Subject: Robotic mower for small gardens

Hello,

We need a robotic lawn mower for private gardens of up to 400 m², kept inside a buried boundary wire. Our buyers want a lawn they needn't think about. This is the entry model, so cost matters a great deal. We plan to sell 50,000 a year.

It should cut at least 140 mm wide. The owner sets the height without tools, at least from 25 to 40 mm, in steps of 6 mm or less. It must climb 25% slopes and survive running into trees and furniture at mowing speed. The electrics run at 18 V, with an average draw of 18 W and 70 minutes of mowing per charge. A few keys on the mower and a phone are enough for control.

It lives outdoors in sun and rain and gets hosed down, so IPX5. To suit our packaging and one-handed carrying, keep it within 620 x 370 x 250 mm and 6.5 kg.

IEC 60335-2-107 applies. The blades must stand still within 2 seconds when someone presses STOP or picks the mower up. The STOP button must take a 100 N push.

The charging station already exists. It supplies 28 V at up to 1.3 A through a level tongue, 70 mm wide and 8 mm thick, with its underside 166 mm above the ground. Two contacts, 28 mm apart, are sprung 6 mm out of that underside. They sit 44 mm ahead of the face that stops the mower.

Processes and suppliers are up to you.

Regards,
Product management, garden

# The design

**What the lawn and the owner ask**

- Coverage: 190 mm wheels at 36 rpm give 0.36 m/s. Times a 160 mm cut, that is about 207 m²/h. A 70-minute run takes 18 W x 1.17 h = 21 Wh, which 1 A puts back in about the same time. Twelve hours a day therefore mow about 1,200 m² on paper, three times the lawn, which leaves room for overlap.
- Slope: at 5.9 kg, with rolling resistance taken as 10% of the weight, 25% needs 14 + 6 = 20 N. That is 20 x 0.095 / 2 = 0.95 N m per wheel.
- Collision: about 4.6 kg of chassis behind a stopped shell carries 4.6 x 0.36² / 2 = 0.3 J.

**Decisions**

1. **Three wheels, the driven pair in front.** Two driven wheels steer by their speed difference, so one free caster is enough. The caster sweeps a circle 115 mm across. Two side by side would need 230 mm of clear width at the tail; one lets the tail taper. The caster is an 8 mm stainless rod, bent round the wheel and turning in two sintered bushes.

2. **Small swinging blades between the wheels.** A rigid bar of the same width puts its whole mass into a stone. Three 0.61 mm blades, each under 3 g, carry about 0.4 J apiece at 2,800 rpm and fold back. They are ground on both edges, so the disc can run either way. A 42 mm brushless motor drives the disc directly: 0.05 N m x 293 rad/s = 15 W at its rating, with no belt or gears.

3. **Height set by turning the whole cutting motor.** A knob on top would need a sealed shaft through the lid and a linkage. Instead the motor sits in a cup with pins on a steep two-start thread, and the owner turns the blade guard from below. A 72 mm lead gives 25 mm of travel in 125°. A 10 mm lead would take 2.5 turns and wind up the motor's lead. So steep a thread can run back, so two sprung balls hold each of six heights.

4. **A sealed box under a floating shell.** One fixed housing would need its bump sensing and its sealing in the same wall. Here a PP-GF30 tub and a PC-ABS lid keep the water out, and an ASA shell takes sun and knocks. The shell rides on four rubber posts, estimated at 200 N/mm together, so 0.3 J moves it √(2 x 0.3 / 200,000) = 1.7 mm. Its post holes are slots 1.2 mm longer than wide, aimed at the middle of the four, so it can grow in the sun.

5. **Wheel drives that slide in from the sides.** Each is an 18 V brushless motor with a 68:1 planetary gearbox, rated 1.5 N m and 3 N m peak, against the 0.95 N m needed. Two 6002 bearings carry the shaft. With 120 N on the tread, twice the mower's weight, the outer one sees 120 x (29 + 9) / 9 = 507 N, far below its static rating of about 2.8 kN. The wheel's hexagon and nut bear on an aluminium hub, since a plastic one would creep under the nut.

6. **STOP and lifting sensed by magnets.** The magnets work Hall sensors without contact, so neither signal needs a moving part through the wall of the box. STOP hinges 13.5 mm behind its rear edge, so its whole face works. Picked up by the tail, the caster drops 8 mm; picked up by the shell, the shell rises 4 mm. Either signal brakes the motors. STOP also clears a hardware latch that only the START key sets again.

7. **It backs into the station.** A slot in the nose would face grass and obstacles all day. Two stainless plates stand behind a funnel in the tail, with their crests 163.5 mm above the ground, so they press the station's contacts back 3.5 mm.

8. **Battery and leads.** Five 18650 cells give 18 V x 2.0 Ah = 36 Wh against the 21 Wh needed. The long leads are wedged in a slotted rib across the tub. The cutting motor's lead has a loop for its travel. The ribbon to the keypad is 360 mm long, so the open lid can stand beside the tub.

**What 50,000 a year means for the main families**

- Shell, tub, lid, wheels and cutting unit: injection moulding, with draft and even walls. Only the faces that need it are cut afterwards: the motor flange's bearing seat with its circlip groove, and the motor cup's seal band.
- Wheel shafts and blade screws: cold-headed, threads rolled.
- Wheel hubs: die-cast, then broached.
- Blades and charging plates: stamped from strip.
- Posts and cable plug: pressed in EPDM.
- Disc hub: turned in one chucking, so the disc runs true.
- Bought: motors, gearboxes, bearings, seals, battery, sensors, connectors and screws. One 4.2 x 16 screw serves nearly all the housing.

**Keeping a hose out**

- Lid: 4 mm foam cord in a 2.8 mm groove, squeezed 30%.
- Motor ports: a 1.5 mm gasket squeezed by 0.3 mm, and a lip seal on each shaft.
- Cutting unit: a 60 mm lip seal round the cup, an O-ring under the motor and a labyrinth above the disc.
- Charging leads: one rubber plug. A membrane lets the box breathe.

**Assembly, from the tub outward**

1. Press bushes and the large seal into the tub. Run the cup into its drum and screw the drum down.
2. Fit cutting motor, guard, hub, disc and blades.
3. Build each wheel drive on its flange, slide it in and drive four screws.
4. Fit caster, coils, main board and battery.
5. Feed the tail harness through deck and wall, seat its plug, then fit the contact holder.
6. Plug the leads, lay the cord, connect the ribbon and drive twelve lid screws.
7. Fit the wheels, then posts, shell, four washers and the snap-on top cover.

Blades change from below with a 2.5 mm key. To reach the battery, prise off the cover, undo four post screws and lift the shell, then undo the twelve lid screws.

**Check against the brief**

- Size: met, about 557 x 331 mm and under 224 mm high, within 620 x 370 x 250 mm.
- Mass: met, 5.9 kg of the 6.5 kg allowed.
- Cutting width: met, 160 mm against 140 mm.
- Cutting height: met, 20 to 45 mm in 5 mm steps, where 25 to 40 mm in steps of up to 6 mm was asked.
- 400 m²: met on paper.
- 18 V: met. 70 minutes: met if the average stays at 18 W, which is to be tested.
- 25% slope: met for torque; grip on wet grass to be tested.
- Collision: to be tested. The shell moves 1.7 mm plus up to 0.5 mm of play, which can use up the gap of about 2.2 mm round the console. The shell's window must be made wider before release.
- IPX5: to be tested. There is no dust rating.
- Sun: not shown. ASA suits the shell, but the PC-ABS console and the PET keypad lie bare in its window, and the drive wheels show PP rings and TPU treads. All four need UV-stable grades, which aren't specified yet.
- Two-second stop: missed if the controller hangs, otherwise to be tested. The estimate is half a second with the controller braking. If the controller hangs, hardware cuts the drive 0.7 to 1.4 s after STOP or a dropped caster and the disc coasts, with as little as 2 - 1.4 = 0.6 s left to come to rest. Lifting only the nose has no such backup, so the disc could run on. Before release, that hardware must brake the disc itself and act sooner, and a raised nose must trigger it too. Three things have to be worked out: a brake circuit that keeps the motor's current within the bridge's 2.5 A, its delay, and a switching point for the nose between 8 mT at rest and 5 mT when lifted. The model has none of this yet.
- 100 N on STOP: to be tested. On the middle line it holds on paper: at the rear edge the hinge takes 100 x 37.5 / 51 = 74 N, which puts about 8 MPa into the arms, while ASA yields at about 40 MPa. A push on a front corner also twists the button and loads the arms more; by how much has still to be worked out.
- Station: met for position and voltage, with the plates 28 mm apart and their crests about 44 mm ahead of the tail's end. Whether the sprung contacts slide out again over the slot's inner edge, 2.5 mm above their tips, is to be tested. If they catch, that edge needs a ramp on its inside.
- Boundary wire: to be tested. Two pickup coils in the nose read it.
- Keys and phone: met for the five keys; the phone link, by a radio on the keypad board, is to be tested.
- IEC 60335-2-107: to be tested, once the disc also stops in time without the controller.
- 50,000 a year: the processes suit it, but cycle times, tool life and assembly time aren't worked out.
- Cost: not costed. Parts, tools and assembly must be priced before release, and the buyer must be asked for a target.

Trade-offs I accept: a strip of about 86 mm stays uncut along walls. STOP needs about 17 N at its rear edge, against 4 N at the front. One point stays open: the height has no positive lock, so an upward push of roughly 50 N on the guard can shift it. The mower's own 58 N on a hump might do that; if so, it needs stiffer detents or a lock.

design.py (build123d, millimetres) builds the pieces and their assembly, and ends with product, the parts list, where each made piece names the folder of its shop programs. Its other words: bodies: what moves as one, the first standing still; joins: how the copies of a body hold; joints: a tree, each at 0 in the pose drawn; holds_by: the pair that keeps a setting, or hand, or load; lifted: off the floor for this move; stops: copies that meet at the end of a range; couples: gears, screws, belts and cables; followers: pushed along until they touch; rolls: how it runs on the floor; springs: their two ends; cables: drawn only; order: each copy with the way it comes from, and how far; show: about six seconds of the product at work; along: threaded on before the wire is fixed; yearly: how many are made in a year; spec: the ratings, loads, sizes and flows of such a product; drives: what moves each axis; tools: tool points with their payload; unit: two parts of one bought reducer or screw. Part 1 of 3:

FILE: design.py
"""Three-wheel robotic lawn mower, 550 x 330 x 220 mm. x runs from the drive axle toward the tail."""

import math
from functools import cache

from build123d import *


ADD, CUT, KEEP = Mode.ADD, Mode.SUBTRACT, Mode.INTERSECT

# ---------------------------------------------------------------- axes
AXLE_Z = 95  # also the radius over the tread lugs
WHEEL_FACE = 155  # middle plane to the rim of each wheel
DISC_X = 140
CUT_HEIGHT, CUT_LOW, CUT_HIGH = 35, 20, 45  # blades above the lawn: as set, lowest, highest
SWIVEL_X, TRAIL, CASTER_R = 304, 22, 35
CASTER_DROP, BODY_LIFT = 8, 4  # when the mower is lifted, the caster falls and the body rises by so much
STOP_HINGE = (274, 197)  # x, z: behind the button, under the deck
STOP_TRAVEL = 6  # degrees

# ---------------------------------------------------------------- screws in plastic
PILOT, CLEAR, BOSS = 3.3, 4.6, 8.6  # for 4.2 mm thread-forming screws
SMALL_PILOT, SMALL_CLEAR, SMALL_BOSS = 2.3, 3.2, 6  # for 2.9 mm

# ---------------------------------------------------------------- sculpted skins
# Each row is half a section, from the middle plane outward; the other half is its mirror image.
# Upper body, nose to tail: crown, deck, valley, shoulder ridge, deck crease, side edge, foot of the side wall.
UPPER_ROWS = [
    [(-169, 0, 60), (-168, 34, 59), (-162, 66, 53), (-146, 112, 37), (-134, 138, 25), (-121, 162, 12), (-80, 168, -29)],
    [(-170, 0, 128), (-170, 35, 128), (-161, 68, 127), (-141, 118, 121), (-129, 142, 113), (-113, 160, 105), (-74, 167, 30)],
    [(-154, 0, 157), (-154, 36, 156), (-150, 72, 154), (-124, 122, 164), (-109, 145, 163), (-96, 161, 156), (-65, 167, 58)],
    [(-117, 0, 176), (-116, 34, 175), (-113, 68, 172), (-80, 111, 195), (-73, 142, 193), (-73, 162, 182), (-49, 167, 70)],
    [(-62, 0, 199), (-61, 33, 198), (-59, 63, 192), (-35, 111, 216), (-34, 141, 209), (-33, 162, 197), (-18, 167, 70)],
    [(1, 0, 206), (2, 32, 206), (3, 64, 196), (14, 114, 222), (14, 142, 220), (13, 162, 211), (16, 167, 70)],
    [(55, 0, 210), (56, 34, 210), (58, 69, 199), (69, 115, 224), (64, 142, 220), (60, 161, 217), (59, 167, 70)],
    [(109, 0, 211), (107, 36, 211), (104, 80, 200), (112, 94, 200), (127, 122, 193), (149, 157, 154), (146, 166, 80)],
    [(180, 0, 210), (180, 30, 210), (181, 62, 204), (181, 81, 202), (183, 105, 198), (208, 141, 161), (208, 149, 90)],
    [(245, 0, 209), (245, 26, 209), (246, 50, 206), (246, 66, 204), (246, 86, 200), (277, 119, 174), (280, 125, 100)],
    [(320, 0, 204), (320, 16, 204), (319, 29, 204), (317, 42, 203), (313, 55, 202), (348, 77, 183), (366, 88, 120)],
    [(350, 0, 191), (350, 12, 191), (349, 24, 191), (349, 35, 191), (348, 45, 190), (355, 56, 186), (379, 62, 120)],
    [(364, 0, 184), (364, 8, 184), (364, 16, 184), (364, 24, 184), (364, 31, 184), (365, 41, 181), (385, 45, 121)],
]
UPPER_ALONG = [0, 0, 0, 16, 0, 0, 14, 13, 0, 0, 5, 0, 0]  # length of the blend at each row
UPPER_ACROSS = [0, 0, 8, 7, 6, 4.5, 0]  # and at each line
# Tail skirt: top, crease, waist, bumper edge, foot; each from the middle of the tail round the corner to the wheel.
SKIRT_ROWS = [
    [(355, 0, 200), (355, 40, 200), (346, 75, 200), (280, 111, 200), (205, 138, 200), (177, 148, 200), (135, 160, 200), (70, 162, 200)],
    [(375, 0, 143), (375, 39, 143), (361, 81, 145), (279, 122, 125), (203, 147, 106), (179, 154, 85), (135, 165, 84), (70, 166, 84)],
    [(366, 0, 98), (366, 38, 98), (353, 74, 97), (275, 113, 86), (201, 138, 83), (179, 154, 77), (135, 165, 76), (70, 166, 76)],
    [(383, 0, 76), (383, 42, 76), (364, 84, 75), (279, 124, 73), (208, 146, 72), (179, 154, 71), (135, 165, 69), (70, 166, 68)],
    [(383, 0, 15), (383, 42, 15), (364, 84, 15), (279, 124, 15), (208, 146, 15), (179, 154, 15), (135, 165, 15), (70, 166, 15)],
]
SKIRT_ALONG = [0, 3, 5, 3, 0]
SKIRT_ACROSS = [0, 0, 20, 0, 5, 4, 0, 0]
# Nose bumper: top, knee, foot; each from the middle of the nose round the corner to the wheel
NOSE_ROWS = [
    [(-177, 0, 110), (-177, 60, 110), (-146, 116, 110), (-113, 163, 110), (-60, 168, 110)],
    [(-165, 0, 70), (-165, 60, 70), (-135, 114, 70), (-101, 161, 70), (-60, 166, 70)],
    [(-144, 0, 20), (-144, 60, 20), (-116, 112, 20), (-84, 159, 20), (-60, 163, 20)],
]
NOSE_ALONG = [0, 0, 0]
NOSE_ACROSS = [0, 0, 0, 7, 0]

# ---------------------------------------------------------------- body, cover, skirt and bumper
BODY_WALL, COVER_WALL = 3, 2.4
LEDGE_TOP, LEDGE_UNDER = 2.7, 5  # the sunk frame that the cover lies on, below the skin
SEAM = 1  # gap between the outer panels
# Outlines are corners (x, y) or (x, y, radius); plans give the half at +y.
COVER_PLAN = [(-190, 146), (-92, 146, 20), (-72, 138.5, 20), (7, 138.5, 4), (24, 155, 4), (100, 154, 200), (146, 150, 120), (200, 133, 400), (259, 112, 4), (221, 68.5, 14), (54, 54, 20), (49, 0, 250)]
LEDGE_PLAN = [*COVER_PLAN[:3], (7, 138.5, 4), (40, 172), (272, 172), (270, 124), *COVER_PLAN[-3:]]  # from the arch back, the sunk frame runs out to the side wall
COVER_FOOT = 148  # the cover ends at this height on the nose
BADGE_AT, BADGE_TILT = (-67, 0, 191), 23  # the raised plate on the bonnet, from its rear edge
BADGE_RISE = (2, 0, 3.2)  # up and aft, so that it runs out toward the nose
BADGE_PLAN = [(-84, 57, 16), (3, 36, 16)]
WINDOW_PLAN = [(70, 0, 200), (75, 40, 13), (150, 48, 800), (223, 52.5, 25), (264, 36, 11)]
WINDOW_BLEND = 2
WINDOW_LIP_Z, LIP_NOTCH = 194, (25, 203)  # half width and top of the notch over the STOP button's arms
KNEE_Z = 99  # seam between body and nose bumper
BODY_EDGE = [(-200, KNEE_Z), (-106, KNEE_Z), (-85, 141, 60), (-63, 174, 8), (42, 199, 22), (107, 121.5), (160, 136.5, 300), (290, 155.5, 1500), (420, 176)]  # x, z: arch and side seam
SKIRT_EDGE = [(420, 74), (354, 60, 100), (180, 57, 12), (152, 43, 12), (91, 32, 8), (107, 120.5), (160, 135.5, 300), (290, 154.5, 1500), (420, 175)]
NOSE_EDGE = [(-200, KNEE_Z), (-106, KNEE_Z), (-85, 43, 2), (-94, 43, 4), (-108, 56, 30), (-135, 70, 30), (-200, 72)]
CREST = [(81, 158), (56, 186, 4)]  # y, z: the skirt rises round the charging slot
BODY_TAIL_PLAN = [(355.5, 0, 400), (354.5, 34, 150), (351, 58, 10), (335, 90), (430, 90)]
SLOT_THROAT_X, SLOT_THROAT = 353, [(39, 162.5, 4), (43, 169, 6), (42, 177.5, 4)]  # y, z
SLOT_MOUTH_X, SLOT_MOUTH = 373, [(51, 152, 5), (66, 166, 6), (59, 183, 4)]
# The body rides on four rubber posts, each a sleeve on a pillar of the chassis. Together they give about 200 N/mm, and take the 0.3 J of a collision in 2 mm,
#   before the window meets the console or the STOP button. A washer on each pillar carries the mower when it is lifted by the body.
POSTS = [(-82, 96), (188, 100)]
DECK_Z, POST_FOOT_Z, POST_SEAT_Z, SOCKET_FLOOR_Z = 132, 151, 156, 164  # the chassis' arms, its gussets' top, the post's shoulder, the body's socket
POST_TOP_Z = SOCKET_FLOOR_Z + BODY_LIFT
PILLAR_D, POST_BORE, POST_NECK, POST_D, POST_PLAY, SOCKET_D = 10.4, 9.6, 16.4, 22, 0.3, 24
POST_SLOT = 1.2  # the body's holes are slots, so much longer than wide: it grows in the sun without binding on the posts
POST_WASHER = (4.3, 20, 1.25)
CLIPS = [(-48, 102, 184), (60, 104, 194), (222, 100, 161)]  # x, y, z of the catch of each snap leg of the cover
CLIP_W, CLIP_T, CLIP_BARB, CLIP_RAMP = 10, 1.5, 0.7, 0.7
CLIP_FREE, CLIP_RIB = 18, 5  # a rib stiffens the long rear legs down to the others' length; its depth
SKIRT_SCREWS = [(165, 134, 134), (275, 96, 150), (330, 68, 156)]  # x, y, z of the joint
SHELF_T = 2.7
NOSE_SCREWS = [(-154, 36), (-126, 118)]
FRAME_OPENING = [(-30, 12, 8), (30, 12, 8), (30, 48, 8), (-30, 46, 8)]  # lets water through under the cover
WHEEL_WELL = (106, 115, 128)  # half length, y of its inner wall, lower edge
MAGNET_D, MAGNET_T = 12, 4
LIFT_MAGNET_X, LIFT_MAGNET_Z = -62, 165  # 8 mT at the sensor below: 5 when the nose is lifted, 1 across in a collision

# ---------------------------------------------------------------- chassis
TUB_PLAN = [(-110, 72, 24), (170, 72, 150), (286, 60, 20)]  # outside of the wall at the rim
TUB_WALL, TUB_DRAFT, TUB_EDGE = 3.5, 1.5, 6
NOSE_FLOOR, WELL_FLOOR, BAY_FLOOR = 58, 74.5, 88  # underside of the tub: front, over the blades, under the battery
TUB_FLOOR = [(-130, NOSE_FLOOR), (36, NOSE_FLOOR, 7), (47, WELL_FLOOR, 4), (184, WELL_FLOOR, 7), (192, BAY_FLOOR, 4), (300, BAY_FLOOR)]
RIM_Z, RIM_W, GROOVE_W, GROOVE_DEEP, CORD_D = 135, 7, 4, 2.8, 4
RIM_SCREWS = [(-122.5, 32, 0), (-52, 84.5, 90), (52, 84.5, 90), (140, 84.5, 90), (240, 77.5, 84), (298.5, 40, 180)]  # x, y, direction of the rib to the wall
PORT_END, PORT_BORE, PORT_OD, GASKET_T, GASKET_SQUEEZE = 96, 39.4, 46, 1.5, 0.3
PORT_SCREWS = [(x, z) for x in (-29, 29) for z in (-15, 15)]  # about the axle
TAIL_DECK = [(280, 50), (320, 63, 20), (338, 63, 8)]
HARNESS_GAP = (305, 20)  # x and size of the square opening in the deck that the tail harness goes through
SWIVEL_FOOT = 96  # lower end of the caster's boss
BOARD_X, BOARD_W, BOARD_H, BOARD_T, BOARD_FOOT = -66.8, 120, 84, 1.6, 66  # main board, upright
BOARD_SLOTS, BOARD_BACKS, BOARD_PLAY = 40, 20, 0.15  # y of the slotted ribs and of the tall ribs before the board; play on each face
GUIDE_Z, GUIDE_LAP = 124, 2.5  # ribs before and behind the board keep it upright: their top, and how far the rear ones lap its edges
BOARD_PAD, BOARD_PAD_Y = (20, 15, 9), 24  # foam in the lid, squeezed by 2, holds it down
COILS, COIL_D, COIL_H = [(-92, 42)], 10, 26
COIL_LUG, COIL_LUG_Z, COIL_LUG_T = 10, 10, 2  # from the coil's axis to its screw; height and thickness of the lug
BATTERY, BATTERY_T = (198, 270, 50), 26  # x from, x to, half width; height
STRAP_SCREWS, BATTERY_PAD = [(191, 0), (276.5, 0)], (40, 12, 4)
STRAP_Z = BAY_FLOOR + TUB_WALL + BATTERY_T + 2.7  # squeezes the foam pad by a third
ROOF_Z, LID_WALL = 160, 3
GROMMET_AT, GROMMET_HOLE, VENT_AT = (24.5, 119.5), 13, (30, 30)  # y, z in the flat of the tub's rear wall; the harness' plug passes the hole endwise
MOTOR_LEAD, BATTERY_LEAD, CHARGE_WIRE, SENSOR_LEAD = 4, 4.5, 2.2, 3
GROMMET_WIRES = {"plus": (-3.5, CHARGE_WIRE), "minus": (-0.3, CHARGE_WIRE), "sensor": (3.3, SENSOR_LEAD)}  # across, lead
COMB_X, COMB_Z = 70, 122  # a rib across the tub, in whose tapered slots the long leads are wedged
COMB_SLOTS = {"battery": (-56, BATTERY_LEAD), "blade motor": (18, MOTOR_LEAD), "plus": (46, CHARGE_WIRE), "minus": (51, CHARGE_WIRE), "sensor": (56.5, SENSOR_LEAD)}  # y, lead
EAR_T, STRAP_T = 3, 2.6

# ---------------------------------------------------------------- console and STOP button
CONSOLE_PLAN = [(73, 0, 200), (78, 37.5, 11), (150, 45, 800), (215, 49, 2)]
CONSOLE_CROWN = [(60, 210.5, 206), (125, 208, 204.5), (222, 204.2, 203.6)]  # x, height in the middle, height at y = 55
KEYPAD_PLAN = [(129, 0, 250), (131, 35, 11), (210, 41.5, 5)]
KEYPAD_WELL = [(117, 0, 250), (119, 37, 13), (213.5, 46.5, 6)]  # the sloping rim round the keypad, 8 above its floor
KEYPAD_Z, KEYPAD_T, KEY_RISE, KEY_FLANK = 202.5, 0.3, 0.6, 55
POWER_KEY = (148.5, 0, 18)  # x, y, diameter
KEYS = [(175.5, 0, 15, 36), (197.5, 0, 15, 23), (197.5, -23.5, 15, 16), (197.5, 23.5, 15, 16)]  # x, y, length, width
LAMP_D = 3
LAMP_SEAT = 7  # length of the collar that each light pipe is glued into
LAMPS = [(136, 0), (164, 0), (186.5, 0), (186.5, -23.5), (186.5, 23.5)]
KEY_BOARD, KEY_BOARD_Z = (124, 211.6, 36), 189.7  # x from, x to, half width; its top face, a 13 mm switch under the keys
KEY_BOARD_SCREWS = [(142, 27), (175.5, 29)]
STOP_PLAN, STOP_TOP_PLAN = [(217.5, 50, 5), (260.5, 33.5, 9)], [(219.5, 40, 5), (251.5, 28, 6)]
STOP_FOOT, STOP_EDGE, STOP_TOP, STOP_WALL = 190, 205, 211.5, 2.2
PLINTH_Z, PLINTH_BACK, PLINTH_DRAFT, STOP_EAR_Y, STOP_EAR_T, STOP_SPRING_X = 180, 279, 1.5, 14, 6, 239
STOP_ARM_Y, STOP_ARM_T, STOP_ARM_END, STOP_HEEL_Z = 18.8, 3.2, 286, 172  # two arms reach back to the hinge; their heels rest against the plinth's back
# The magnet lies along x. Pressing turns the upright field at the Hall switches from +6 to -6 mT; they close by 3.9 and open by 0.9, at 40% of the stroke.
# That takes 4 N at the button's front edge, 7 in its middle and 17 at its rear edge.
STOP_MAGNET, STOP_SENSORS = (223, 193), [(209.4, 2.1)]  # x, z of its middle; x, y
HINGE_PIN = (3, 12)
SPRING_D, SPRING_WIRE, SPRING_FREE = 10, 0.8, 39

# ---------------------------------------------------------------- charging contacts
HOLDER, HOLDER_TOP, TROUGH_Z, TROUGH_T = (317, 349, 47), 179, 158, 2.5  # x from, x to, half width: the trough is wider than the slot's throat
HOLDER_SCREWS, PLATE_SCREWS = [(326, 55)], [(326, 14)]
PLATE_T, PLATE_W, PLATE_BEND_R, PLATE_RAMP = 0.46, 12, 1, 35
PLATE_LEGS = (10.5, 8, 8.4)  # foot, ramp and lead-in, between the bends
PLATE_HEEL, TAG_T, TAG_REACH = 5, 0.4, 10  # from the screw to the plate's front edge; solder tag

# ---------------------------------------------------------------- drive wheels, from the rim's plane outward
CAP_R, CAP_WALL, NOTCH_R, NOTCH_IN, NOTCH_OUT = 79, 2, 67.5, 13, 23.5  # the cap's six notches: radius of their floor, half widths
CAP_CROWN = [(0, 10), (22, 9.8, 3), (48, 0.8, 25), (CAP_R + 4, 0.2)]  # r, z: a flat boss, the dome, the spokes
SPOKE_GROOVE = (48, 71, 3.5, 2.5)  # its floor: from r, to r, half width, depth
CAP_LEGS = [(x, 25) for x in (-26, 26)]
RING_R, PAD_R, PAD_BEVEL, CLAW_R = 84, 89.3, 1, 76  # the light ring, its three pads and the fall of their tips, and the tread's three claws
DISH_Z, CORE_WALL, HUB_END = -10, 2.5, -28
WHEEL_HUB_FLATS, WHEEL_HUB_FLANGE, WHEEL_HUB_DRAFT, CORE_HUB_D = 19, (24, 2.5), 1.5, 27.4  # the metal hub in the core takes the nut's clamp, and passes 3 N m on at 3 MPa
TREAD_R, TREAD_W, TREAD_BACK, LUG_START, LUGS, LUG_W = 89.5, 31, 3, -7, 24, 4.5
WHEEL_SCREW_R = 58

# ---------------------------------------------------------------- wheel drives, along the axle from the middle plane
GEAR_RATIO = 68
MOTOR_D, MOTOR_FROM, GEARBOX_D, GEARBOX_FROM, GEARBOX_FACE = 36, 11, 32, 54, 90
GEARBOX_PILOT, GEARBOX_PCD, DRIVE_HEX = 18, 25, 6  # 32 mm planetary gearbox: pilot, circle of four M3
SHAFT_D, BEARING_OD, BEARING_W, BEARING_AT = 15, 32, 9, 97  # two bearings 6002
BEARING_SEAT = BEARING_OD + 0.02  # H7: the spindle slides in and out by hand, and is turned until its socket finds the gearbox's hexagon
HEX_LEAD = 0.8  # lead-in on the hexagons and the socket
SHAFT_FROM, COLLAR_D, SEAT_FLATS, SHAFT_THREAD, SHAFT_END = 94, 18, 10, 8, 159
SHAFT_FLATS = SEAT_FLATS - 0.1  # the headed hexagon lies under size, so that every hub goes on
SEAT_FROM, SEAT_TO = WHEEL_FACE + HUB_END, WHEEL_FACE + DISH_Z - 1  # shorter than the hub, which the nut clamps
SHAFT_NECK, SOCKET_DEEP = (7.2, 1.25), 9  # diameter and length of the neck where the rolled thread ends; the hexagon socket
CLIP_AT = BEARING_AT + 2 * BEARING_W + 0.1  # circlips: groove diameter and width, thickness, back, lug, plier hole, gap
BORE_CLIP, SHAFT_CLIP = (33.7, 1.3, 1.2, 3.2, 5.4, 2.5, 6.6), (14.3, 1.1, 1, 2.2, 3.6, 1.7, 3.3)  # DIN 472 32 x 1.2, DIN 471 15 x 1
SEAL_AT, FLANGE_END, FLANGE_T, WHEEL_WASHER_T = 116.6, 124.5, 3, 2
WHEEL_SEAL = (SHAFT_D, BEARING_OD, 7)  # DIN 3760 lip seal

# ---------------------------------------------------------------- cutting unit, up from the blades' underside, but the drum up from the floor
LEAD, DETENT_STEP = 72, 5  # two-start height thread; mm from one detent to the next
HEIGHT_RANGE = [(h - CUT_HEIGHT) * 360 / LEAD for h in (CUT_LOW, CUT_HIGH)]
CUP_D, CUP_WALL, CUP_FOOT, CUP_FLOOR, CUP_SPIGOT, CUP_TOP = 60, 2.6, 26.5, 3, 2, 90
CUP_LEAD, CUP_BAND_TOP = (2, 4.5), 63  # DIN 3760 lead-in, deep and long; the band that the seal runs on is turned up to here
FORK_Z, FORK_PIN, FORK_GAP = 74.5, 5, 4.98  # the pins above and below the drum's thread
DRUM_BORE, DRUM_WALL, DRUM_FOOT, DRUM_TOP, DRUM_EAR_Z, THREAD_T, THREAD_RUNOUT = 72, 2.6, 86.5, 127, 96, 4.4, 12
DRUM_SCREWS = [(50, a) for a in (45, 135, 225, 315)]  # r, angle
WELL_SEAL = (CUP_D, 80, 8)  # DIN 3760 lip seal
PLUNGER_D, PLUNGER_L, PLUNGER_BALL, PLUNGER_STROKE = 4, 5, 3, 0.8
BLADE_MOTOR_D, BLADE_MOTOR_L, BLADE_MOTOR_PCD, BLADE_MOTOR_PILOT = 42, 45, 28, 16
MOTOR_SHAFT_D, SPINDLE_D, SPINDLE_THREAD, SPINDLE_END = 8, 6, 5, -1  # the shaft steps down to the hub's seat and ends in a thread; a nut draws the hub against the step
KEY_W, KEY_L, KEY_SUNK, KEYWAY_DEEP, KEY_Z = 2, 8, 1.2, 1, 15.5  # DIN 6885 A 2 x 2 x 8: its depth in the spindle, the keyway in the hub, its middle
KEY_SEAT = Plane((SPINDLE_D / 2 - KEY_SUNK, 0, KEY_Z), x_dir=(0, 0, 1), z_dir=(1, 0, 0))
SPINDLE_WASHER = (5.3, 10, 1)
SLEEVE = (3.2, 5, 5.4, 8, 0.8)  # compression limiters carry the motor's screws past guard and cup: bore, outside, length under the flange, flange, its thickness
MOTOR_SEAL, MOTOR_SEAL_GROOVE = (36, 1.5), (2, 1.15)  # O-ring round the motor's screws and shaft; width and depth of its groove
GUARD_WALL, GRIPS, GRIP_R, GRIP_Z = 2.5, 18, (75, 88), 19  # the grips stand inside the smooth rim, so that an obstacle finds nothing to turn it by
GUARD_PROFILE = [(10.5, CUP_FOOT), (68, CUP_FOOT, 10), (89, 9, 8), (91, 1.5)]  # r, z of its top
DISC_R, DISC_T, DISC_RIM, DISC_SEAT = 68, 2.5, 1.2, 10.5
HUB_D, HUB_T, HUB_BOSS, HUB_PILOT, HUB_FOOT, HUB_TOP, HUB_PCD = 32, 6, 16, 12, 7.5, 23, 23
PIVOT_R, BLADE_L, BLADE_W, BLADE_T, BLADE_EYE, BLADE_HOLE, BLADE_BEVEL = 54, 35, 18, 0.61, 9.5, 6, 20
SHOULDER_D, BLADE_SCREW_HEAD, BLADE_SCREW_L = 5.7, (9, 2.6), 6
NECK_D, NECK_L, BLADE_SCREW_KEY = 3.1, 1, (2.5, 2)  # relief of the M4 thread; socket: across flats, depth

# ---------------------------------------------------------------- caster
STEM_D, STEM_BEND_R, CRANK_Z, CRANK_Y, STEM_TOP, AXLE_END = 7.938, 10, 78, 32, 154, -24  # 5/16 inch rod
CASTER_W, CASTER_HUB_W, CASTER_HUB_D = 30, 32, 14
STEM_PIN, WASHER_T, BUSH = 2.5, 1.6, (8, 12, 6, 16, 2)  # bush: bore, outside, length under the flange, flange, its thickness
STEM_PINS = [SWIVEL_FOOT - BUSH[4] - WASHER_T - STEM_PIN / 2, DECK_Z + BUSH[4] + CASTER_DROP + STEM_PIN / 2]  # z of the pins under and over the boss
AXLE_PINS = [side * (CASTER_HUB_W / 2 + WASHER_T + STEM_PIN / 2 + 0.2) for side in (-1, 1)]  # y of the pins beside the wheel
STEM_PIN_L = 16
# A magnet in the stem's top gives 40 mT at the Hall switch over it, and 5 mT when the caster has dropped; the switch closes by 18 and opens by 9.
CASTER_MAGNET = (6, 3)
DROP_SENSOR, DROP_SENSOR_SCREWS = (-2.5, 8.5, 12.75, 3), [(5.5, 8)]  # from the swivel: x from, x to, half width; thickness
DROP_SHELF = (298, 14)  # the contact holder's shelf that carries it: x from, half width

# ---------------------------------------------------------------- connectors, JST XH
WAY_PITCH, SOCKET_W, SOCKET_H, PLUG_TOP = 2.5, 5.75, 7, 9.8
# ways, then the middle of the row of pins on the main board: across, and up from its foot
MAIN_SOCKETS = {"left motor": (8, -34, 60), "blade motor": (8, 0, 60), "right motor": (8, 34, 60), "link": (9, -18, 73), "battery": (4, -51, 72), "left coil": (3, -50, 36), "right coil": (3, 50, 36), "charger": (5, 49, 72)}
FERRITE = (4.5, 13, 17)  # bore, outside, length of the sleeve on each motor lead
LINK_SOCKET = (MAIN_SOCKETS["link"][0], 131, MAIN_SOCKETS["link"][1])  # ways, x, y under the keypad board

# ================================================================ sketches and features
def both(half, flip=1):
    """A whole outline from its half; flip says which coordinate is mirrored."""
    return [*half, *(tuple(-v if k == flip else v for k, v in enumerate(p)) for p in half[::-1] if p[flip])]


def pairs(spots):
    """Each place on the left and on the right."""
    return [(p[0], side * p[1], *p[2:]) for p in spots for side in (-1, 1)]


def oblong(x0, x1, y0, y1, r=0):
    return [(x0, y0, r), (x1, y0, r), (x1, y1, r), (x0, y1, r)]


def polar(r, degrees):
    return r * math.cos(math.radians(degrees)), r * math.sin(math.radians(degrees))


def slope(degrees):
    return math.tan(math.radians(degrees))


def outline(corners, grow=0.0):
    """A sketch through corners (u, v) or (u, v, radius), set out all round by grow."""
    if sum(a[0] * b[1] - a[1] * b[0] for a, b in zip(corners, [*corners[1:], corners[0]])) < 0:
        corners = corners[::-1]
    points, runs = [Vector(c[0], c[1]) for c in corners], []
    for k, (here, corner) in enumerate(zip(points, corners)):
        come, go = (here - points[k - 1]).normalized(), (points[(k + 1) % len(points)] - here).normalized()
        turn = math.atan2(come.cross(go).Z, come.dot(go))
        out = (come + go).normalized().cross(Vector(0, 0, 1))
        tip = here + out * (grow / math.cos(turn / 2))
        if len(corner) < 3 or not corner[2]:
            runs.append([tip])
            continue
        r = max(corner[2] + math.copysign(1, turn) * grow, 0.3)
        back = r * abs(math.tan(turn / 2))
        runs.append([tip - come * back, tip - out * math.copysign(r / math.cos(turn / 2) - r, turn), tip + go * back])
    edges = []
    for run, after in zip(runs, [*runs[1:], runs[0]]):
        edges += [Edge.make_three_point_arc(*run)] if len(run) == 3 else []
        edges.append(Edge.make_line(run[-1], after[0]))
    return Face(Wire(edges))


def pad(corners, start, end, draft=1.0, grow=0.0, mode=ADD, on=Plane.XY):
    """A feature with this outline at start, which narrows by the draft toward end."""
    first = on.offset(start) * outline(corners, grow)
    if not draft:
        return extrude(first, amount=end - start, dir=on.z_dir, mode=mode)
    return loft([first, on.offset(end) * outline(corners, grow - abs(end - start) * slope(draft))], ruled=True, mode=mode)


def pegs(spots, d, start, end, draft=1.0, mode=ADD, on=Plane.XY):
    """Round bosses or holes, d across at start, which narrow by the draft toward end."""
    way, length = on.z_dir * math.copysign(1, end - start), abs(end - start)
    bases = [Plane(on.from_local_coords((p[0], p[1], start)), x_dir=on.x_dir, z_dir=way) for p in spots]
    add([Solid.make_cone(d / 2, d / 2 - length * slope(draft), length, b) if draft else Solid.make_cylinder(d / 2, length, b) for b in bases], mode=mode)


def pilots(spots, mouth, end, d=PILOT, on=Plane.XY):
    """Holes for thread-forming screws, with the draft of their core pins."""
    pegs(spots, d + 0.04, mouth + math.copysign(0.5, mouth - end), end, 0.52, CUT, on)


def turned(profile, mode=ADD, at=(0, 0)):
    """A feature revolved about z from corners (r, z)."""
    return revolve(Pos(at[0], at[1]) * (Plane.XZ * outline(profile)), Axis((at[0], at[1], 0), (0, 0, 1)), mode=mode)


def hexagon(flats, start, end, mode=ADD, draft=0.0):
    pad([polar(flats / math.sqrt(3), a) for a in range(0, 360, 60)], start, end, draft, mode=mode)


def hexagon_lead(flats, end):
    """Chamfers the corners of a hexagon at its upper end."""
    corner = flats / math.sqrt(3) + 0.1
    turned([(corner, end - HEX_LEAD - 0.1), (corner, end), (corner - HEX_LEAD - 0.1, end)], CUT)


def snap_leg(x, y, catch, seat, root):
    """A leg that hangs from root: its shoulders stand on a floor at seat, and its barb, which points away from y = 0, catches under that floor at catch."""
    out, tip = math.copysign(1, y), CLIP_T + CLIP_BARB + 0.1
    blade = [(-0.009 * (root - catch), root), (tip + 0.009 * (root - catch), root), (tip, seat + 4), (CLIP_T, seat), (CLIP_T, catch - 0.05)]
    blade += [(tip, catch - CLIP_RAMP), (tip, catch - CLIP_RAMP - 0.6), (1, catch - 4.5), (0.05, catch - 4.5)]  # the ramp lets go when the piece is prised
    half = [(CLIP_W / 2 - 0.15, catch - 5), (CLIP_W / 2, seat), (CLIP_W / 2 + 2, seat), (CLIP_W / 2 + 2.6, root + 1)]
    with BuildPart() as leg:
        pad([(y + out * (u - CLIP_T / 2), v) for u, v in blade], x - CLIP_W, x + CLIP_W, 0, on=Plane.YZ)
        pad([(x + u, v) for u, v in both(half, 0)], -y - CLIP_W, -y + CLIP_W, 0, mode=KEEP, on=Plane.XZ)
    return leg.part


def snap_slot(x, y):
    """The slot that a snap leg goes through."""
    outer = y + math.copysign(CLIP_T / 2 + 0.1, y)
    return oblong(x - CLIP_W / 2 - 0.25, x + CLIP_W / 2 + 0.25, outer, outer - math.copysign(CLIP_T + CLIP_BARB + 0.6, y))


def ribs(lines, t, start, end, mode=ADD, on=Plane.XY, draft=0.5):
    """Straight ribs (u0, v0, u1, v1), t thick at start and thinner toward end."""
    plates = []
    for u0, v0, u1, v1 in lines:
        a, b = Vector(u0, v0), Vector(u1, v1)
        n = (b - a).normalized().cross(Vector(0, 0, t / 2))
        plan = [(p.X, p.Y) for p in (a + n, b + n, b - n, a - n)]
        plates.append(Solid.make_loft([(on.offset(z) * outline(plan, -abs(z - start) * slope(draft))).outer_wire() for z in (start, end)], ruled=True))
    add(plates, mode=mode)


# ================================================================ sculpted skins
def blended(points, blends, more):
    """The line through the points, with a further point on each side of every corner that is blended."""
    out = [points[0]]
    for a, b, c, blend in zip(points, points[1:], points[2:], blends[1:]):
        near = [b + (p - b) * min((blend + more) / (p - b).length, 0.45) for p in (a, c)]
        out += [near[0], b, near[1]] if blend else [b]
    return [*out, points[-1]]


def spans(blends):
    """The points of a blended line that belong to each panel and each blend."""
    cuts, k = [0], 0
    for blend in blends[1:-1]:
        cuts += [k + 1, k + 3] if blend else []
        k += 3 if blend else 1
    return [slice(a, b + 1) for a, b in zip(cuts, [*cuts[1:], k + 1])]


def skin(rows, along, across, wall, inward):
    """The solid under a skin of curved panels and blends, or the room that lies wall inside it."""
    across, more = across[:0:-1] + across, max(wall - BODY_WALL, 0)
    net = [blended([Vector(p) for p in both(row[::-1])], across, more) for row in rows]
    net = list(zip(*(blended(line, along, more) for line in zip(*net))))

    def inset(i, j):
        here = net[i][j]
        fore = [(net[i + s][j] - here) * s for s in (-1, 1) if 0 <= i + s < len(net)]
        side = [(net[i][j + s] - here) * s for s in (-1, 1) if 0 <= j + s < len(net[i])]
        mean = sum((a.cross(b).normalized() for a in fore for b in side), Vector()) / (len(fore) * len(side))
        return here + mean * (inward * wall / mean.length**2)

    moved = [[inset(i, j) for j in range(len(row))] for i, row in enumerate(net)]
    faces, middle = [], len(net[0]) // 2
    for i in (0, -1):  # the two ends stay flat
        square = (net[i][middle] - net[i][0]).cross(net[i][-1] - net[i][0]).normalized()
        end = moved[i] = [p - square * (p - moved[i][middle]).dot(square) for p in moved[i]]
        faces.append(Face(Wire([*(Edge.make_bezier(*end[s]) for s in spans(across)), Edge.make_line(end[-1], end[0])])))
    for strip in spans(along):
        faces += [Face.make_bezier_surface([row[s] for row in moved[strip]]) for s in spans(across)]
        faces.append(Face.make_bezier_surface([[row[0], row[-1]] for row in moved[strip]]))
    return Solid(Shell(faces))


@cache
def upper_skin(wall=0.0, wider=0.0):
    """With wider, the shoulders run on by so much before they turn down."""
    rows = []
    for *top, edge, foot in UPPER_ROWS:
        run = (Vector(edge) - Vector(top[-1])).normalized() * wider
        rows.append([*top, tuple(Vector(edge) + run), tuple(Vector(foot) + run)])
    return skin(rows, UPPER_ALONG, UPPER_ACROSS, wall, 1)


@cache
def skirt_skin(wall=0.0):
    return skin(SKIRT_ROWS, SKIRT_ALONG, SKIRT_ACROSS, wall, 1)


@cache
def nose_skin(wall=0.0):
    return skin(NOSE_ROWS, NOSE_ALONG, NOSE_ACROSS, wall, -1)


# ================================================================ body
@cache
def cover_zone(grow=0.0):
    """All that lies within the seam round the top cover."""
    with BuildPart() as zone:
        pad(both(COVER_PLAN), COVER_FOOT - grow, 240, -0.6, grow - 0.5)
    return zone.part


def cover_recess():
    with BuildPart() as layer:
        add(cover_zone())
        add(upper_skin(LEDGE_TOP), mode=CUT)
    return layer.part


def sunk_frame():
    with BuildPart() as layer:
        pad(both(LEDGE_PLAN), COVER_FOOT - 2.6, 240, -0.6, 2.1)
        add(upper_skin(LEDGE_UNDER, 5), mode=CUT)
    return layer.part


def clip_pocket(x, y):
    return oblong(x - 10, x + 10, y - 6, y + 6, 2)


def post_slots(width, start, end, draft):
    """A slot round each post, which points at the middle of the four and narrows by the draft toward end."""
    middle = (POSTS[0][0] + POSTS[1][0]) / 2
    for x, y in pairs(POSTS):
        ends = []
        for z in (start, end):
            with BuildSketch(Plane((x, y, z), x_dir=(x - middle, y, 0))) as slot:
                SlotCenterToCenter(POST_SLOT, width - 2 * (z - start) * slope(draft))
            ends.append(slot.sketch.face())
        loft(ends, ruled=True, mode=CUT)


@cache
def body_outside():
    """The body's outer form, with all that is open from above."""
    with BuildPart() as form:
        add(upper_skin())
        pad(both(WINDOW_PLAN), WINDOW_LIP_Z - 2, 225, -1, -0.3, CUT)
        walls = [f for f in form.faces() if abs(f.bounding_box().min.Z - WINDOW_LIP_Z + 2) < 0.01]
        fillet([e for f in walls for e in f.edges() if e.bounding_box().min.Z > WINDOW_LIP_Z], WINDOW_BLEND)
        add(cover_recess(), mode=CUT)
        for side in (-1, 1):
            pad([(x, side * y, r) for x, y, r in FRAME_OPENING], 185, 215, -1, mode=CUT)
        pegs(pairs(POSTS), SOCKET_D, SOCKET_FLOOR_Z, 225, -2, CUT)
        post_slots(POST_NECK + 2 * POST_PLAY, POST_SEAT_Z - 1, SOCKET_FLOOR_Z + 2, -0.55)
        for x, y, z in pairs(CLIPS):
            pad(clip_pocket(x, y), z + LEDGE_TOP, 230, -1.5, mode=CUT)
            pad(snap_slot(x, y), z - 1, z + 5, 0, mode=CUT)
    return form.part


def screw_boss(x, y, z):
    pegs([(x, y)], BOSS, z, z + 75, -0.6)
    pilots([(x, y)], z, z + 76)


def hangers():
    """What reaches below the body's edge: screw bosses for the skirt, the magnet's boss and the walls of the wheel wells."""
    reach, inner, foot = WHEEL_WELL
    with BuildPart() as hanging:
        for x, y, z in pairs(SKIRT_SCREWS):
            screw_boss(x, y, z)
        pegs([(LIFT_MAGNET_X, 0)], MAGNET_D + 4, LIFT_MAGNET_Z, 205, -0.6)
        pegs([(LIFT_MAGNET_X, 0)], MAGNET_D - 1.2, LIFT_MAGNET_Z - 1, 206, 0.6, CUT)
        pegs([(LIFT_MAGNET_X, 0)], MAGNET_D + 0.25, LIFT_MAGNET_Z - 1, LIFT_MAGNET_Z + MAGNET_T, 0, CUT)
        for side in (-1, 1):
            pad(oblong(-reach, reach, side * inner, side * 150, 10), foot, 230, -0.55)
            pad(oblong(-reach, reach, side * inner, side * 180, 10), foot, 230, 0.55, -2.2, CUT)
            pad(oblong(-reach - 5, reach + 5, side * (inner + 17), side * 200), foot, 230, 0.55, mode=CUT)
    return hanging.part


@cache
def body_fittings():
    """What hangs from the body's underside."""
    with BuildPart() as fittings:
        pad(both(WINDOW_PLAN), WINDOW_LIP_Z, 225, -1.5, 2)
        pad(oblong(WINDOW_PLAN[-1][0] - 6, WINDOW_PLAN[-1][0] + 6, -LIP_NOTCH[0], LIP_NOTCH[0]), LIP_NOTCH[1], WINDOW_LIP_Z - 1, -3, mode=CUT)
        pegs(pairs(POSTS), SOCKET_D + 5.2, SOCKET_FLOOR_Z - BODY_WALL, 225, -2)
        pegs(pairs(POSTS), POST_D, POST_SEAT_Z, SOCKET_FLOOR_Z - 1, -1)
        post_slots(POST_NECK + 2.2, POST_SEAT_Z, POST_SEAT_Z + 1.5, 45)
        for x, y, z in pairs(CLIPS):
            pad(clip_pocket(x, y), z, 230, -1.5, 2.4)
        for x, y in pairs(NOSE_SCREWS):
            ribs([(x - 3, y, x - 25, y)], 1.6, KNEE_Z + 1, KNEE_Z + 60, draft=-0.55)
            screw_boss(x, y, KNEE_Z)
        add(hangers())
    return fittings.part


@cache
def body_room():
    with BuildPart() as room:
        add(upper_skin(BODY_WALL))
        add(sunk_frame(), mode=CUT)
        add(body_fittings(), mode=CUT)
    return room.part


@cache
def below_body():
    """What lies under the body's edge: wheel arches, side seams and the notch at the tail."""
    reach, inner, foot = WHEEL_WELL
    with BuildPart() as notch:
        pad(both([(CREST[0][0] + 14, 143.5), (CREST[1][0] + SEAM, CREST[1][1] + 0.5, 4), (CREST[1][0] - 2, 260)], 0), 320, 420, 0, on=Plane.YZ)
        pad(both(BODY_TAIL_PLAN), 140, 270, 0, mode=KEEP)
    with BuildPart() as below:
        pad([*BODY_EDGE, (420, -60), (-200, -60)], -200, 200, 0, on=Plane.XZ)
        add(notch.part)
        for x, y, z in pairs(SKIRT_SCREWS):  # the hangers are spared
            pegs([(x, y)], BOSS + 4, z - 2, 230, 0, CUT)
        pegs([(LIFT_MAGNET_X, 0)], MAGNET_D + 8, LIFT_MAGNET_Z - 2, 230, 0, CUT)
        pegs(pairs(POSTS[:1]), SOCKET_D + 8, POST_SEAT_Z - 2, 230, 0, CUT)
        for side in (-1, 1):
            pad(oblong(-reach - 2, reach + 2, side * (inner - 2), side * (inner + 20)), foot - 2, 230, 0, mode=CUT)
        pad(oblong(0, reach, -inner, inner), foot, 230, 0, mode=CUT)  # the sunk frame keeps its wall where its valleys dip below the arches
    return below.part


@cache
def make_body():
    with BuildPart() as body:
        add(body_outside())
        add(below_body(), mode=CUT)
        add(body_room(), mode=CUT)
    return body.part


def badge(wall):
    """The raised plate on the bonnet, or the room under it."""
    with BuildPart() as plate:
        lying = Plane(BADGE_AT, x_dir=Vector(1, 0, slope(BADGE_TILT)), z_dir=Vector(-slope(BADGE_TILT), 0, 1))
        pad(both(BADGE_PLAN), -14, 11, 45, 14 - 1.4 * wall, on=lying)
        add(Pos(BADGE_RISE) * upper_skin(wall), mode=KEEP)
    return plate.part


@cache
def cover_outside():
    with BuildPart() as form:
        add(upper_skin())
        add(badge(0))
    return form.part


@cache
def cover_room():
    with BuildPart() as room:
        add(upper_skin(COVER_WALL))
        add(badge(COVER_WALL))
        add([snap_leg(x, y, z, z + LEDGE_TOP, z + 45) for x, y, z in pairs(CLIPS)], mode=CUT)
        x, y, z = CLIPS[-1]
        ribs([(x, side * y, x, side * (y - CLIP_RIB)) for side in (-1, 1)], 1.8, z + 45, z + CLIP_FREE, CUT, draft=0.55)
    return room.part


@cache
def make_top_cover():
    with BuildPart() as cover:
        add(cover_outside())
        add(cover_zone(-SEAM), mode=KEEP)
        add(cover_room(), mode=CUT)
    return cover.part


def slot_funnel(grow, mode):
    """The mouth that guides the station's tongue to the charging plates."""
    ends = [Plane.YZ.offset(x) * outline(both(half, 0), grow) for x, half in ((SLOT_THROAT_X, SLOT_THROAT), (SLOT_MOUTH_X, SLOT_MOUTH))]
    loft(ends, ruled=True, mode=mode)


@cache
def skirt_band():
    """The skirt's extent between its upper and lower edges."""
    with BuildPart() as band:
        pad(SKIRT_EDGE, -200, 200, 0, on=Plane.XZ)
        pad(both(CREST, 0), 335, 420, -0.6, on=Plane.YZ)
    return band.part


@cache
def skirt_outside():
    with BuildPart() as form:
        add(skirt_skin())
        slot_funnel(0, CUT)
        pad(both(SLOT_THROAT, 0), SLOT_THROAT_X - 3, SLOT_THROAT_X + 2, 0, -0.1, CUT, Plane.YZ)
    return form.part


@cache
def skirt_room():
    with BuildPart() as room:
        add(skirt_skin(BODY_WALL))
        slot_funnel(2.6, CUT)
        for x, y, z in pairs(SKIRT_SCREWS):  # shelves, which run back into the wall
            out = math.copysign(1, y)
            pad(oblong(y - 7 * out, y + 40 * out, z - SHELF_T + 0.1, z - 0.1), x - 8, x + 100, -0.5, mode=CUT, on=Plane.YZ)
    return room.part


@cache
def make_tail_skirt():
    with BuildPart() as skirt:
        add(skirt_outside())
        add(skirt_band(), mode=KEEP)
        add(skirt_room(), mode=CUT)
        for x, y, z in pairs(SKIRT_SCREWS):
            pegs([(x, y)], CLEAR, z - 4, z + 2, 0, CUT)
    return skirt.part


def nose_pocket(x, y):
    """The scallop that a screw stands in, open toward the front."""
    way = 180 - math.copysign(30, y) * (abs(y) > 100)
    along, side = Vector(polar(1, way)), Vector(polar(5.5, way + 90))
    return [(p.X, p.Y, r) for p, r in ((Vector(x, y) + along * a + side * b, r) for a, b, r in ((-5.5, 1, 5), (-5.5, -1, 5), (30, -1, 0), (30, 1, 0)))]


@cache
def nose_band():
    with BuildPart() as band:
        pad(NOSE_EDGE, -200, 200, 0, on=Plane.XZ)
    return band.part


@cache
def nose_outside():
    with BuildPart() as form:
        add(nose_skin())
        for x, y in pairs(NOSE_SCREWS):
            pad(nose_pocket(x, y), KNEE_Z - BODY_WALL, 10, -1, mode=CUT)
        pegs(pairs(NOSE_SCREWS), CLEAR, KNEE_Z - 6, KNEE_Z + 2, 0, CUT)
    return form.part


@cache
def nose_room():
    with BuildPart() as room:
        add(nose_skin(BODY_WALL))
        for x, y in pairs(NOSE_SCREWS):
            pad(nose_pocket(x, y), KNEE_Z + 1, 10, -1, 2.6, CUT)
    return room.part


@cache
def make_nose_bumper():
    with BuildPart() as bumper:
        add(nose_outside())
        add(nose_band(), mode=KEEP)
        add(nose_room(), mode=CUT)
    return bumper.part


# ================================================================ chassis
def tub_form(inset):
    """The tub's outside, or the room that lies so far inside it."""
    with BuildPart() as form:
        pad(both(TUB_PLAN), RIM_Z + inset, NOSE_FLOOR - 5, TUB_DRAFT, inset * (slope(TUB_DRAFT) - 1))
        pad([*TUB_FLOOR, (300, 160), (-130, 160)], -100, 100, 0, -inset, KEEP, Plane.XZ)
        floor = [f for f in form.faces() if f.normal_at().Z < -0.2]
        fillet([e for f in floor for e in f.edges() if sum(e in g.edges() for g in floor) == 1], TUB_EDGE - inset)
    return form.part


def side_plane(side):
    """The frame of a wheel drive: its z runs outward along the axle."""
    return Plane((0, 0, AXLE_Z), x_dir=(-side, 0, 0), z_dir=(0, side, 0))


def rim_ties(reach):
    """From each rim screw toward the wall."""
    for x, y, way in pairs(RIM_SCREWS):
        dx, dy = polar(reach, way)
        yield x, y, x + dx * (-1 if 0 < way < 90 else 1), y - math.copysign(dy, y)


def drum_spots(x=0.0):
    return [(x + polar(r, a)[0], polar(r, a)[1]) for r, a in DRUM_SCREWS]


def board_ribs(start, end, slot_from, slot_to):
    """Ribs with a slot for the main board's edge."""
    ribs([(BOARD_X - 7, y, BOARD_X + BOARD_T + 7, y) for y in (-BOARD_SLOTS, BOARD_SLOTS)], 2.2, start, end)
    pad(oblong(BOARD_X - BOARD_PLAY, BOARD_X + BOARD_T + BOARD_PLAY, -BOARD_W / 2, BOARD_W / 2), slot_from, slot_to, -1, mode=CUT)


def board_funnel(throat, mouth, mode=CUT):
    """The lead-in that finds the main board's edge."""
    half = [(BOARD_T / 2, throat), (BOARD_T / 2 + abs(mouth - throat) * slope(30), mouth)]
    pad([(BOARD_X + BOARD_T / 2 + u, z) for u, z in both(half, 0)], -BOARD_W / 2 - 0.3, BOARD_W / 2 + 0.3, 0, mode=mode, on=Plane.XZ)


def pillar_cores():
    """They hollow the pillars from below, up to the screws' holes."""
    with BuildPart() as cores:
        pegs(pairs(POSTS), 5, DECK_Z - 4, POST_FOOT_Z - 3)
    return cores.part


def tub_room():
    with BuildPart() as room:
        add(tub_form(TUB_WALL))
        ribs([(COMB_X, -80, COMB_X, 80)], 2.7, WELL_FLOOR, COMB_Z + 6, CUT, draft=0.55)
        guide = BOARD_X + BOARD_T + BOARD_PLAY + 1.7
        ribs([(guide, side * (BOARD_W / 2 - GUIDE_LAP - 0.6), guide, side * 80) for side in (-1, 1)], 3.4, NOSE_FLOOR, GUIDE_Z, CUT, draft=0.52)
        board_funnel(GUIDE_Z - 3, GUIDE_Z + 0.5, ADD)
        for y, d in COMB_SLOTS.values():
            pad([(y + u, z) for u, z in both([(d / 2 - 5 * slope(3), COMB_Z - 5), (d / 2 + 7 * slope(3), COMB_Z + 7)], 0)], COMB_X - 3, COMB_X + 3, 0, on=Plane.YZ)
    return room.part

@cache
def make_lower_chassis():
    deck, groove = DECK_Z, RIM_Z - GROOVE_DEEP
    nose, well, bay = (z + TUB_WALL for z in (NOSE_FLOOR, WELL_FLOOR, BAY_FLOOR))
    with BuildPart() as tub:
        add(tub_form(0))
        loft([Pos(0, 0, z) * outline(both(TUB_PLAN), grow) for z, grow in ((deck - 3.2, -1), (deck - 2.8, RIM_W - 0.1), (deck, RIM_W), (RIM_Z, RIM_W - 0.1))], ruled=True)
        for x, y in pairs(POSTS):  # arms for the body's posts
            out = math.copysign(1, y)
            pad([(x - 15, 62 * out), (x + 15, 62 * out), (x + 13, y + 13 * out, 11), (x - 13, y + 13 * out, 11)], deck, deck - 3, 1)
            ribs([(x + dx, 62 * out, x + dx, y + 4 * out) for dx in (-10.5, 10.5)], 2.4, deck - 1, deck - 18)
            ribs([(x - POST_D / 2, y, x + POST_D / 2, y), (x, y - POST_D / 2, x, y + POST_D / 2)], 2.6, deck - 1, POST_FOOT_Z)
        pegs(pairs(POSTS), PILLAR_D, deck, POST_TOP_Z, 0.52)
        add(pillar_cores(), mode=CUT)
        pilots(pairs(POSTS), POST_TOP_Z, POST_FOOT_Z)
        pad(both(TAIL_DECK), deck, deck - 3, 1)
        (gap_x, gap), gap_y = HARNESS_GAP, GROMMET_AT[0]
        pad(oblong(gap_x - gap / 2, gap_x + gap / 2, gap_y - gap / 2, gap_y + gap / 2, 4), deck + 1, deck - 4, -1, mode=CUT)
        pegs([(SWIVEL_X, 0)], 18.6, deck, SWIVEL_FOOT, 0.6)
        ribs([(SWIVEL_X, 0, 281, y) for y in (-14, 14)], 2.6, deck - 1, SWIVEL_FOOT + 3)
        ribs([(SWIVEL_X, 0, 336, 0), *((278, math.copysign(47, y), x, y) for x, y in pairs(HOLDER_SCREWS))], 2.4, deck - 1, deck - 12)
        pegs(pairs(HOLDER_SCREWS), BOSS + 0.4, deck, deck - 17, 0.6)
        pegs(pairs(RIM_SCREWS), BOSS + 0.4, deck, deck - 14, 0.6)
        pegs(pairs(RIM_SCREWS), BOSS + 0.4, deck, RIM_Z, 1)
        ribs(rim_ties(14.5), 3, deck, deck - 12)
        ribs(rim_ties(7), 3, deck, RIM_Z)
        for side in (-1, 1):  # motor ports
            port = side_plane(side)
            pegs([(0, 0)], PORT_OD + 0.6, 68, PORT_END - GASKET_T + GASKET_SQUEEZE, 0.6, on=port)
            pegs(PORT_SCREWS, BOSS + 0.6, 68, PORT_END, 0.6, on=port)
            ribs([(u * 0.6, v * 0.6, u, v) for u, v in PORT_SCREWS] + [(u, v, u, -v) for u, v in PORT_SCREWS if v < 0], 2.4, 68, PORT_END - 3, on=port)
        add(tub_room(), mode=CUT)
        for side in (-1, 1):
            pegs([(0, 0)], PORT_BORE, PORT_END, 64, 0.55, CUT, side_plane(side))
            pilots(PORT_SCREWS, PORT_END, 70.8, on=side_plane(side))
        extrude(Pos(0, 0, groove) * (outline(both(TUB_PLAN), GROOVE_W) - outline(both(TUB_PLAN))), amount=5, dir=(0, 0, 1), mode=CUT)
        pilots(pairs(RIM_SCREWS) + pairs(HOLDER_SCREWS), RIM_Z, deck - 18)
        pegs([GROMMET_AT], GROMMET_HOLE, TUB_PLAN[-1][0] - 6, TUB_PLAN[-1][0] + 1, -0.6, CUT, Plane.YZ)
        bore, seat = BUSH[1] / 2 - 0.03, BUSH[2] + 0.5
        turned([(0, deck + 1), (bore + 0.4, deck + 1), (bore + 0.4, deck), (bore, deck - 0.4), (bore, deck - seat), (5.6, deck - seat), (5.35, SWIVEL_FOOT + seat), (bore, SWIVEL_FOOT + seat), (bore, SWIVEL_FOOT + 0.4), (bore + 0.4, SWIVEL_FOOT), (0, SWIVEL_FOOT)], CUT, (SWIVEL_X, 0))
        # cutting well: a collar guides the motor cup and stops the guard, and a ring takes the lip seal
        seal, guide, stop = WELL_SEAL[1] / 2 - 0.04, CUP_D / 2 + 0.25, CUT_HIGH + CUP_FOOT
        turned([(seal, well - 1), (seal + 2.7, well - 1), (seal + 2.5, DRUM_FOOT), (seal + 0.6, DRUM_FOOT), (seal, DRUM_FOOT - 1)], at=(DISC_X, 0))
        pegs([(DISC_X, 0)], CUP_D + 6, WELL_FLOOR + 1, stop, 2)
        pegs([(DISC_X, 0)], 2 * guide + 0.16, stop - 0.5, well + 0.5, 0.6, CUT)
        pegs(drum_spots(DISC_X), BOSS + 0.4, well - 1, DRUM_EAR_Z, 0.6)
        pilots(drum_spots(DISC_X), DRUM_EAR_Z, well)
        # battery bay
        front, back, half = BATTERY
        pegs(STRAP_SCREWS[:1], BOSS + 0.6, bay - 3, STRAP_Z, 0.6)
        pegs(STRAP_SCREWS[1:], BOSS + 0.6, bay - 1, STRAP_Z, 0.6)
        ribs([(STRAP_SCREWS[0][0] + 2, 0, front - 0.3, 0), (back + 0.3, 0, STRAP_SCREWS[1][0], 0)], 2.2, bay - 1, bay + 12)
        ribs([(x, side * (half + 0.3), x, side * wall) for x, wall in ((214, 64.5), (252, 60.5)) for side in (-1, 1)], 2.2, bay - 1, bay + 12)
        pilots(STRAP_SCREWS, STRAP_Z, bay)
        # main board and pickup coils
        board_ribs(nose - 1, nose + 14, BOARD_FOOT, nose + 15)
        ribs([(BOARD_X - 12, y, BOARD_X - BOARD_PLAY - 0.05, y) for y in (-BOARD_BACKS, BOARD_BACKS)], 3.2, nose - 1, GUIDE_Z - 3, draft=0.52)  # they back the plugs
        ribs([(BOARD_X - 5, side * (BOARD_W / 2 + 1.4), BOARD_X + 7, side * (BOARD_W / 2 + 1.4)) for side in (-1, 1)], 2.2, nose - 1, nose + 14)
        lugs = pairs([(x, y - COIL_LUG) for x, y in COILS])
        pegs(pairs(COILS), COIL_D + 4.8, nose - 1, nose + COIL_LUG_Z - 2)
        pegs(lugs, SMALL_BOSS + 0.6, nose - 1, nose + COIL_LUG_Z)
        pegs(pairs(COILS), COIL_D + 0.3, nose, nose + COIL_LUG_Z, -0.55, CUT)
        pilots(lugs, nose + COIL_LUG_Z, nose, SMALL_PILOT)
    return tub.part


def console_crown(depth):
    """All that lies under the console's crowned top, or so far under it."""
    with BuildPart() as crown:
        for x, middle, edge in CONSOLE_CROWN:
            with BuildSketch(Plane.YZ.offset(x)):
                with BuildLine():
                    ThreePointArc((-55, edge - depth), (0, middle - depth), (55, edge - depth))
                    Polyline((55, edge - depth), (55, 120), (-55, 120), (-55, edge - depth))
                make_face()
        loft()
    return crown.part


def console(inset):
    with BuildPart() as tower:
        pad(both(CONSOLE_PLAN), 212, ROOF_Z - 6, -1.2, -inset)
        add(console_crown(inset), mode=KEEP)
        if inset:
            pad([(KEYPAD_PLAN[0][0] - 0.5, KEYPAD_Z - 2.6), (230, KEYPAD_Z - 2.6), (230, 215), (KEYPAD_PLAN[0][0] - 25, 215)], -60, 60, 0, mode=CUT, on=Plane.XZ)
        else:
            top = tower.faces().sort_by(Axis.Z)[-1]
            fillet(top.edges(), 1.2)
            loft([Pos(0, 0, KEYPAD_Z) * outline(both(KEYPAD_PLAN), 0.3), Pos(0, 0, KEYPAD_Z + 8) * outline(both(KEYPAD_WELL))], ruled=True, mode=CUT)
    return tower.part


def lid_form(inset):
    """The upper chassis above its flange, or the room that lies so far inside it."""
    with BuildPart() as form:
        pad(both(TUB_PLAN), RIM_Z - inset * 2, ROOF_Z - inset, 2, -TUB_WALL - 0.4 - inset * 0.9)
        fillet(form.edges().group_by(Axis.Z)[-1], 7 - inset)
        add(console(inset))
        pad(both([(205, 43), (PLINTH_BACK, 27, 5)]), PLINTH_Z - inset, ROOF_Z - 10, -PLINTH_DRAFT, -inset)
    return form.part


def key_spots():
    return [p[:2] for p in (POWER_KEY, *KEYS)]


@cache
def make_upper_chassis():
    hinge_x, hinge_z = STOP_HINGE
    with BuildPart() as lid:
        add(lid_form(0))
        pad(both(TUB_PLAN), RIM_Z, RIM_Z + LID_WALL, 1, RIM_W)
        pad(both(TUB_PLAN), RIM_Z + 1, RIM_Z - 3, 3, -TUB_WALL - 0.3)  # the lip that centres it in the tub
        for x, y, _ in pairs(RIM_SCREWS):
            pad(oblong(x - 5.5, x + 5.5, y - 5.5, y + 5.5, 3.5), RIM_Z, RIM_Z + LID_WALL)
        ribs(rim_ties(9), 10.6, RIM_Z, RIM_Z + LID_WALL, draft=1)
        add(lid_form(LID_WALL), mode=CUT)
        pegs(pairs(RIM_SCREWS), CLEAR, RIM_Z - 1, RIM_Z + 4, 0, CUT)
        pegs([VENT_AT], 4, ROOF_Z + 1, ROOF_Z - 4, 0, CUT)
        board_ribs(ROOF_Z - LID_WALL + 1, ROOF_Z - 17, BOARD_FOOT + BOARD_H + 1, ROOF_Z - 18)
        board_funnel(ROOF_Z - 12, ROOF_Z - 17.5)
        pegs(key_spots(), 12, KEYPAD_Z + 1, KEYPAD_Z - 4, 0, CUT)
        pegs(LAMPS, LAMP_D + 2.8, KEYPAD_Z - 2, KEYPAD_Z - LAMP_SEAT)
        pegs(LAMPS, LAMP_D + 0.06, KEYPAD_Z + 1, KEYPAD_Z - LAMP_SEAT, 0, CUT)
        pegs(pairs(KEY_BOARD_SCREWS), SMALL_BOSS + 0.3, KEYPAD_Z - 2, KEY_BOARD_Z, 0.8)
        pilots(pairs(KEY_BOARD_SCREWS), KEY_BOARD_Z, KEYPAD_Z - 2.6, SMALL_PILOT)
        # STOP button: hinge ears and the spring's spigot
        ribs([(hinge_x - 5, y, hinge_x + 4.5, y) for y in (-STOP_EAR_Y, STOP_EAR_Y)], STOP_EAR_T, PLINTH_Z - 1, hinge_z + 4)
        pegs([STOP_HINGE], HINGE_PIN[0] - 0.05, -STOP_EAR_Y - 4, STOP_EAR_Y + 4, 0, CUT, Plane.XZ)
        spring_spigot(PLINTH_Z - 1, PLINTH_Z + 6)
    return lid.part


def spring_spigot(start, end):
    pegs([(STOP_SPRING_X, 0)], SPRING_D - 2 * SPRING_WIRE - 0.3, start, end, 2)
    pegs([(STOP_SPRING_X, 0)], 4.8, end, start + math.copysign(1, end - start), 1, CUT)


def key_domes(floor, grow, mode):
    """The five embossed keys, on a film face at this height."""
    pegs([POWER_KEY], POWER_KEY[2] + 2 * grow, floor, floor + KEY_RISE, KEY_FLANK, mode)
    for x, y, length, width in KEYS:
        pad(oblong(x - length / 2, x + length / 2, y - width / 2, y + width / 2, 2.5), floor, floor + KEY_RISE, KEY_FLANK, grow, mode)


def make_keypad():
    with BuildPart() as keypad:
        pad(both(KEYPAD_PLAN), KEYPAD_Z, KEYPAD_Z + KEYPAD_T, 0)
        key_domes(KEYPAD_Z + KEYPAD_T, 0, ADD)
        key_domes(KEYPAD_Z, -KEYPAD_T * slope((90 - KEY_FLANK) / 2), CUT)
        pegs(LAMPS, LAMP_D + 0.1, KEYPAD_Z, KEYPAD_Z + 1, 0, CUT)
    return keypad.part


def stop_form(inset, mode):
    sections = [(STOP_FOOT - inset, STOP_PLAN, -inset), (STOP_EDGE - inset * 0.5, STOP_PLAN, -inset - 0.35), (STOP_TOP - inset, STOP_TOP_PLAN, -inset * 0.8)]
    loft([Pos(0, 0, z) * outline(both(plan), grow) for z, plan, grow in sections], ruled=True, mode=mode)


def stop_room():
    with BuildPart() as room:
        stop_form(STOP_WALL, ADD)
        ribs([(STOP_PLAN[0][0], y, STOP_PLAN[1][0], y) for y in (-STOP_ARM_Y, STOP_ARM_Y)], 1.7, STOP_TOP, STOP_FOOT, CUT, draft=0.55)  # they carry the arms on to the front
    return room.part
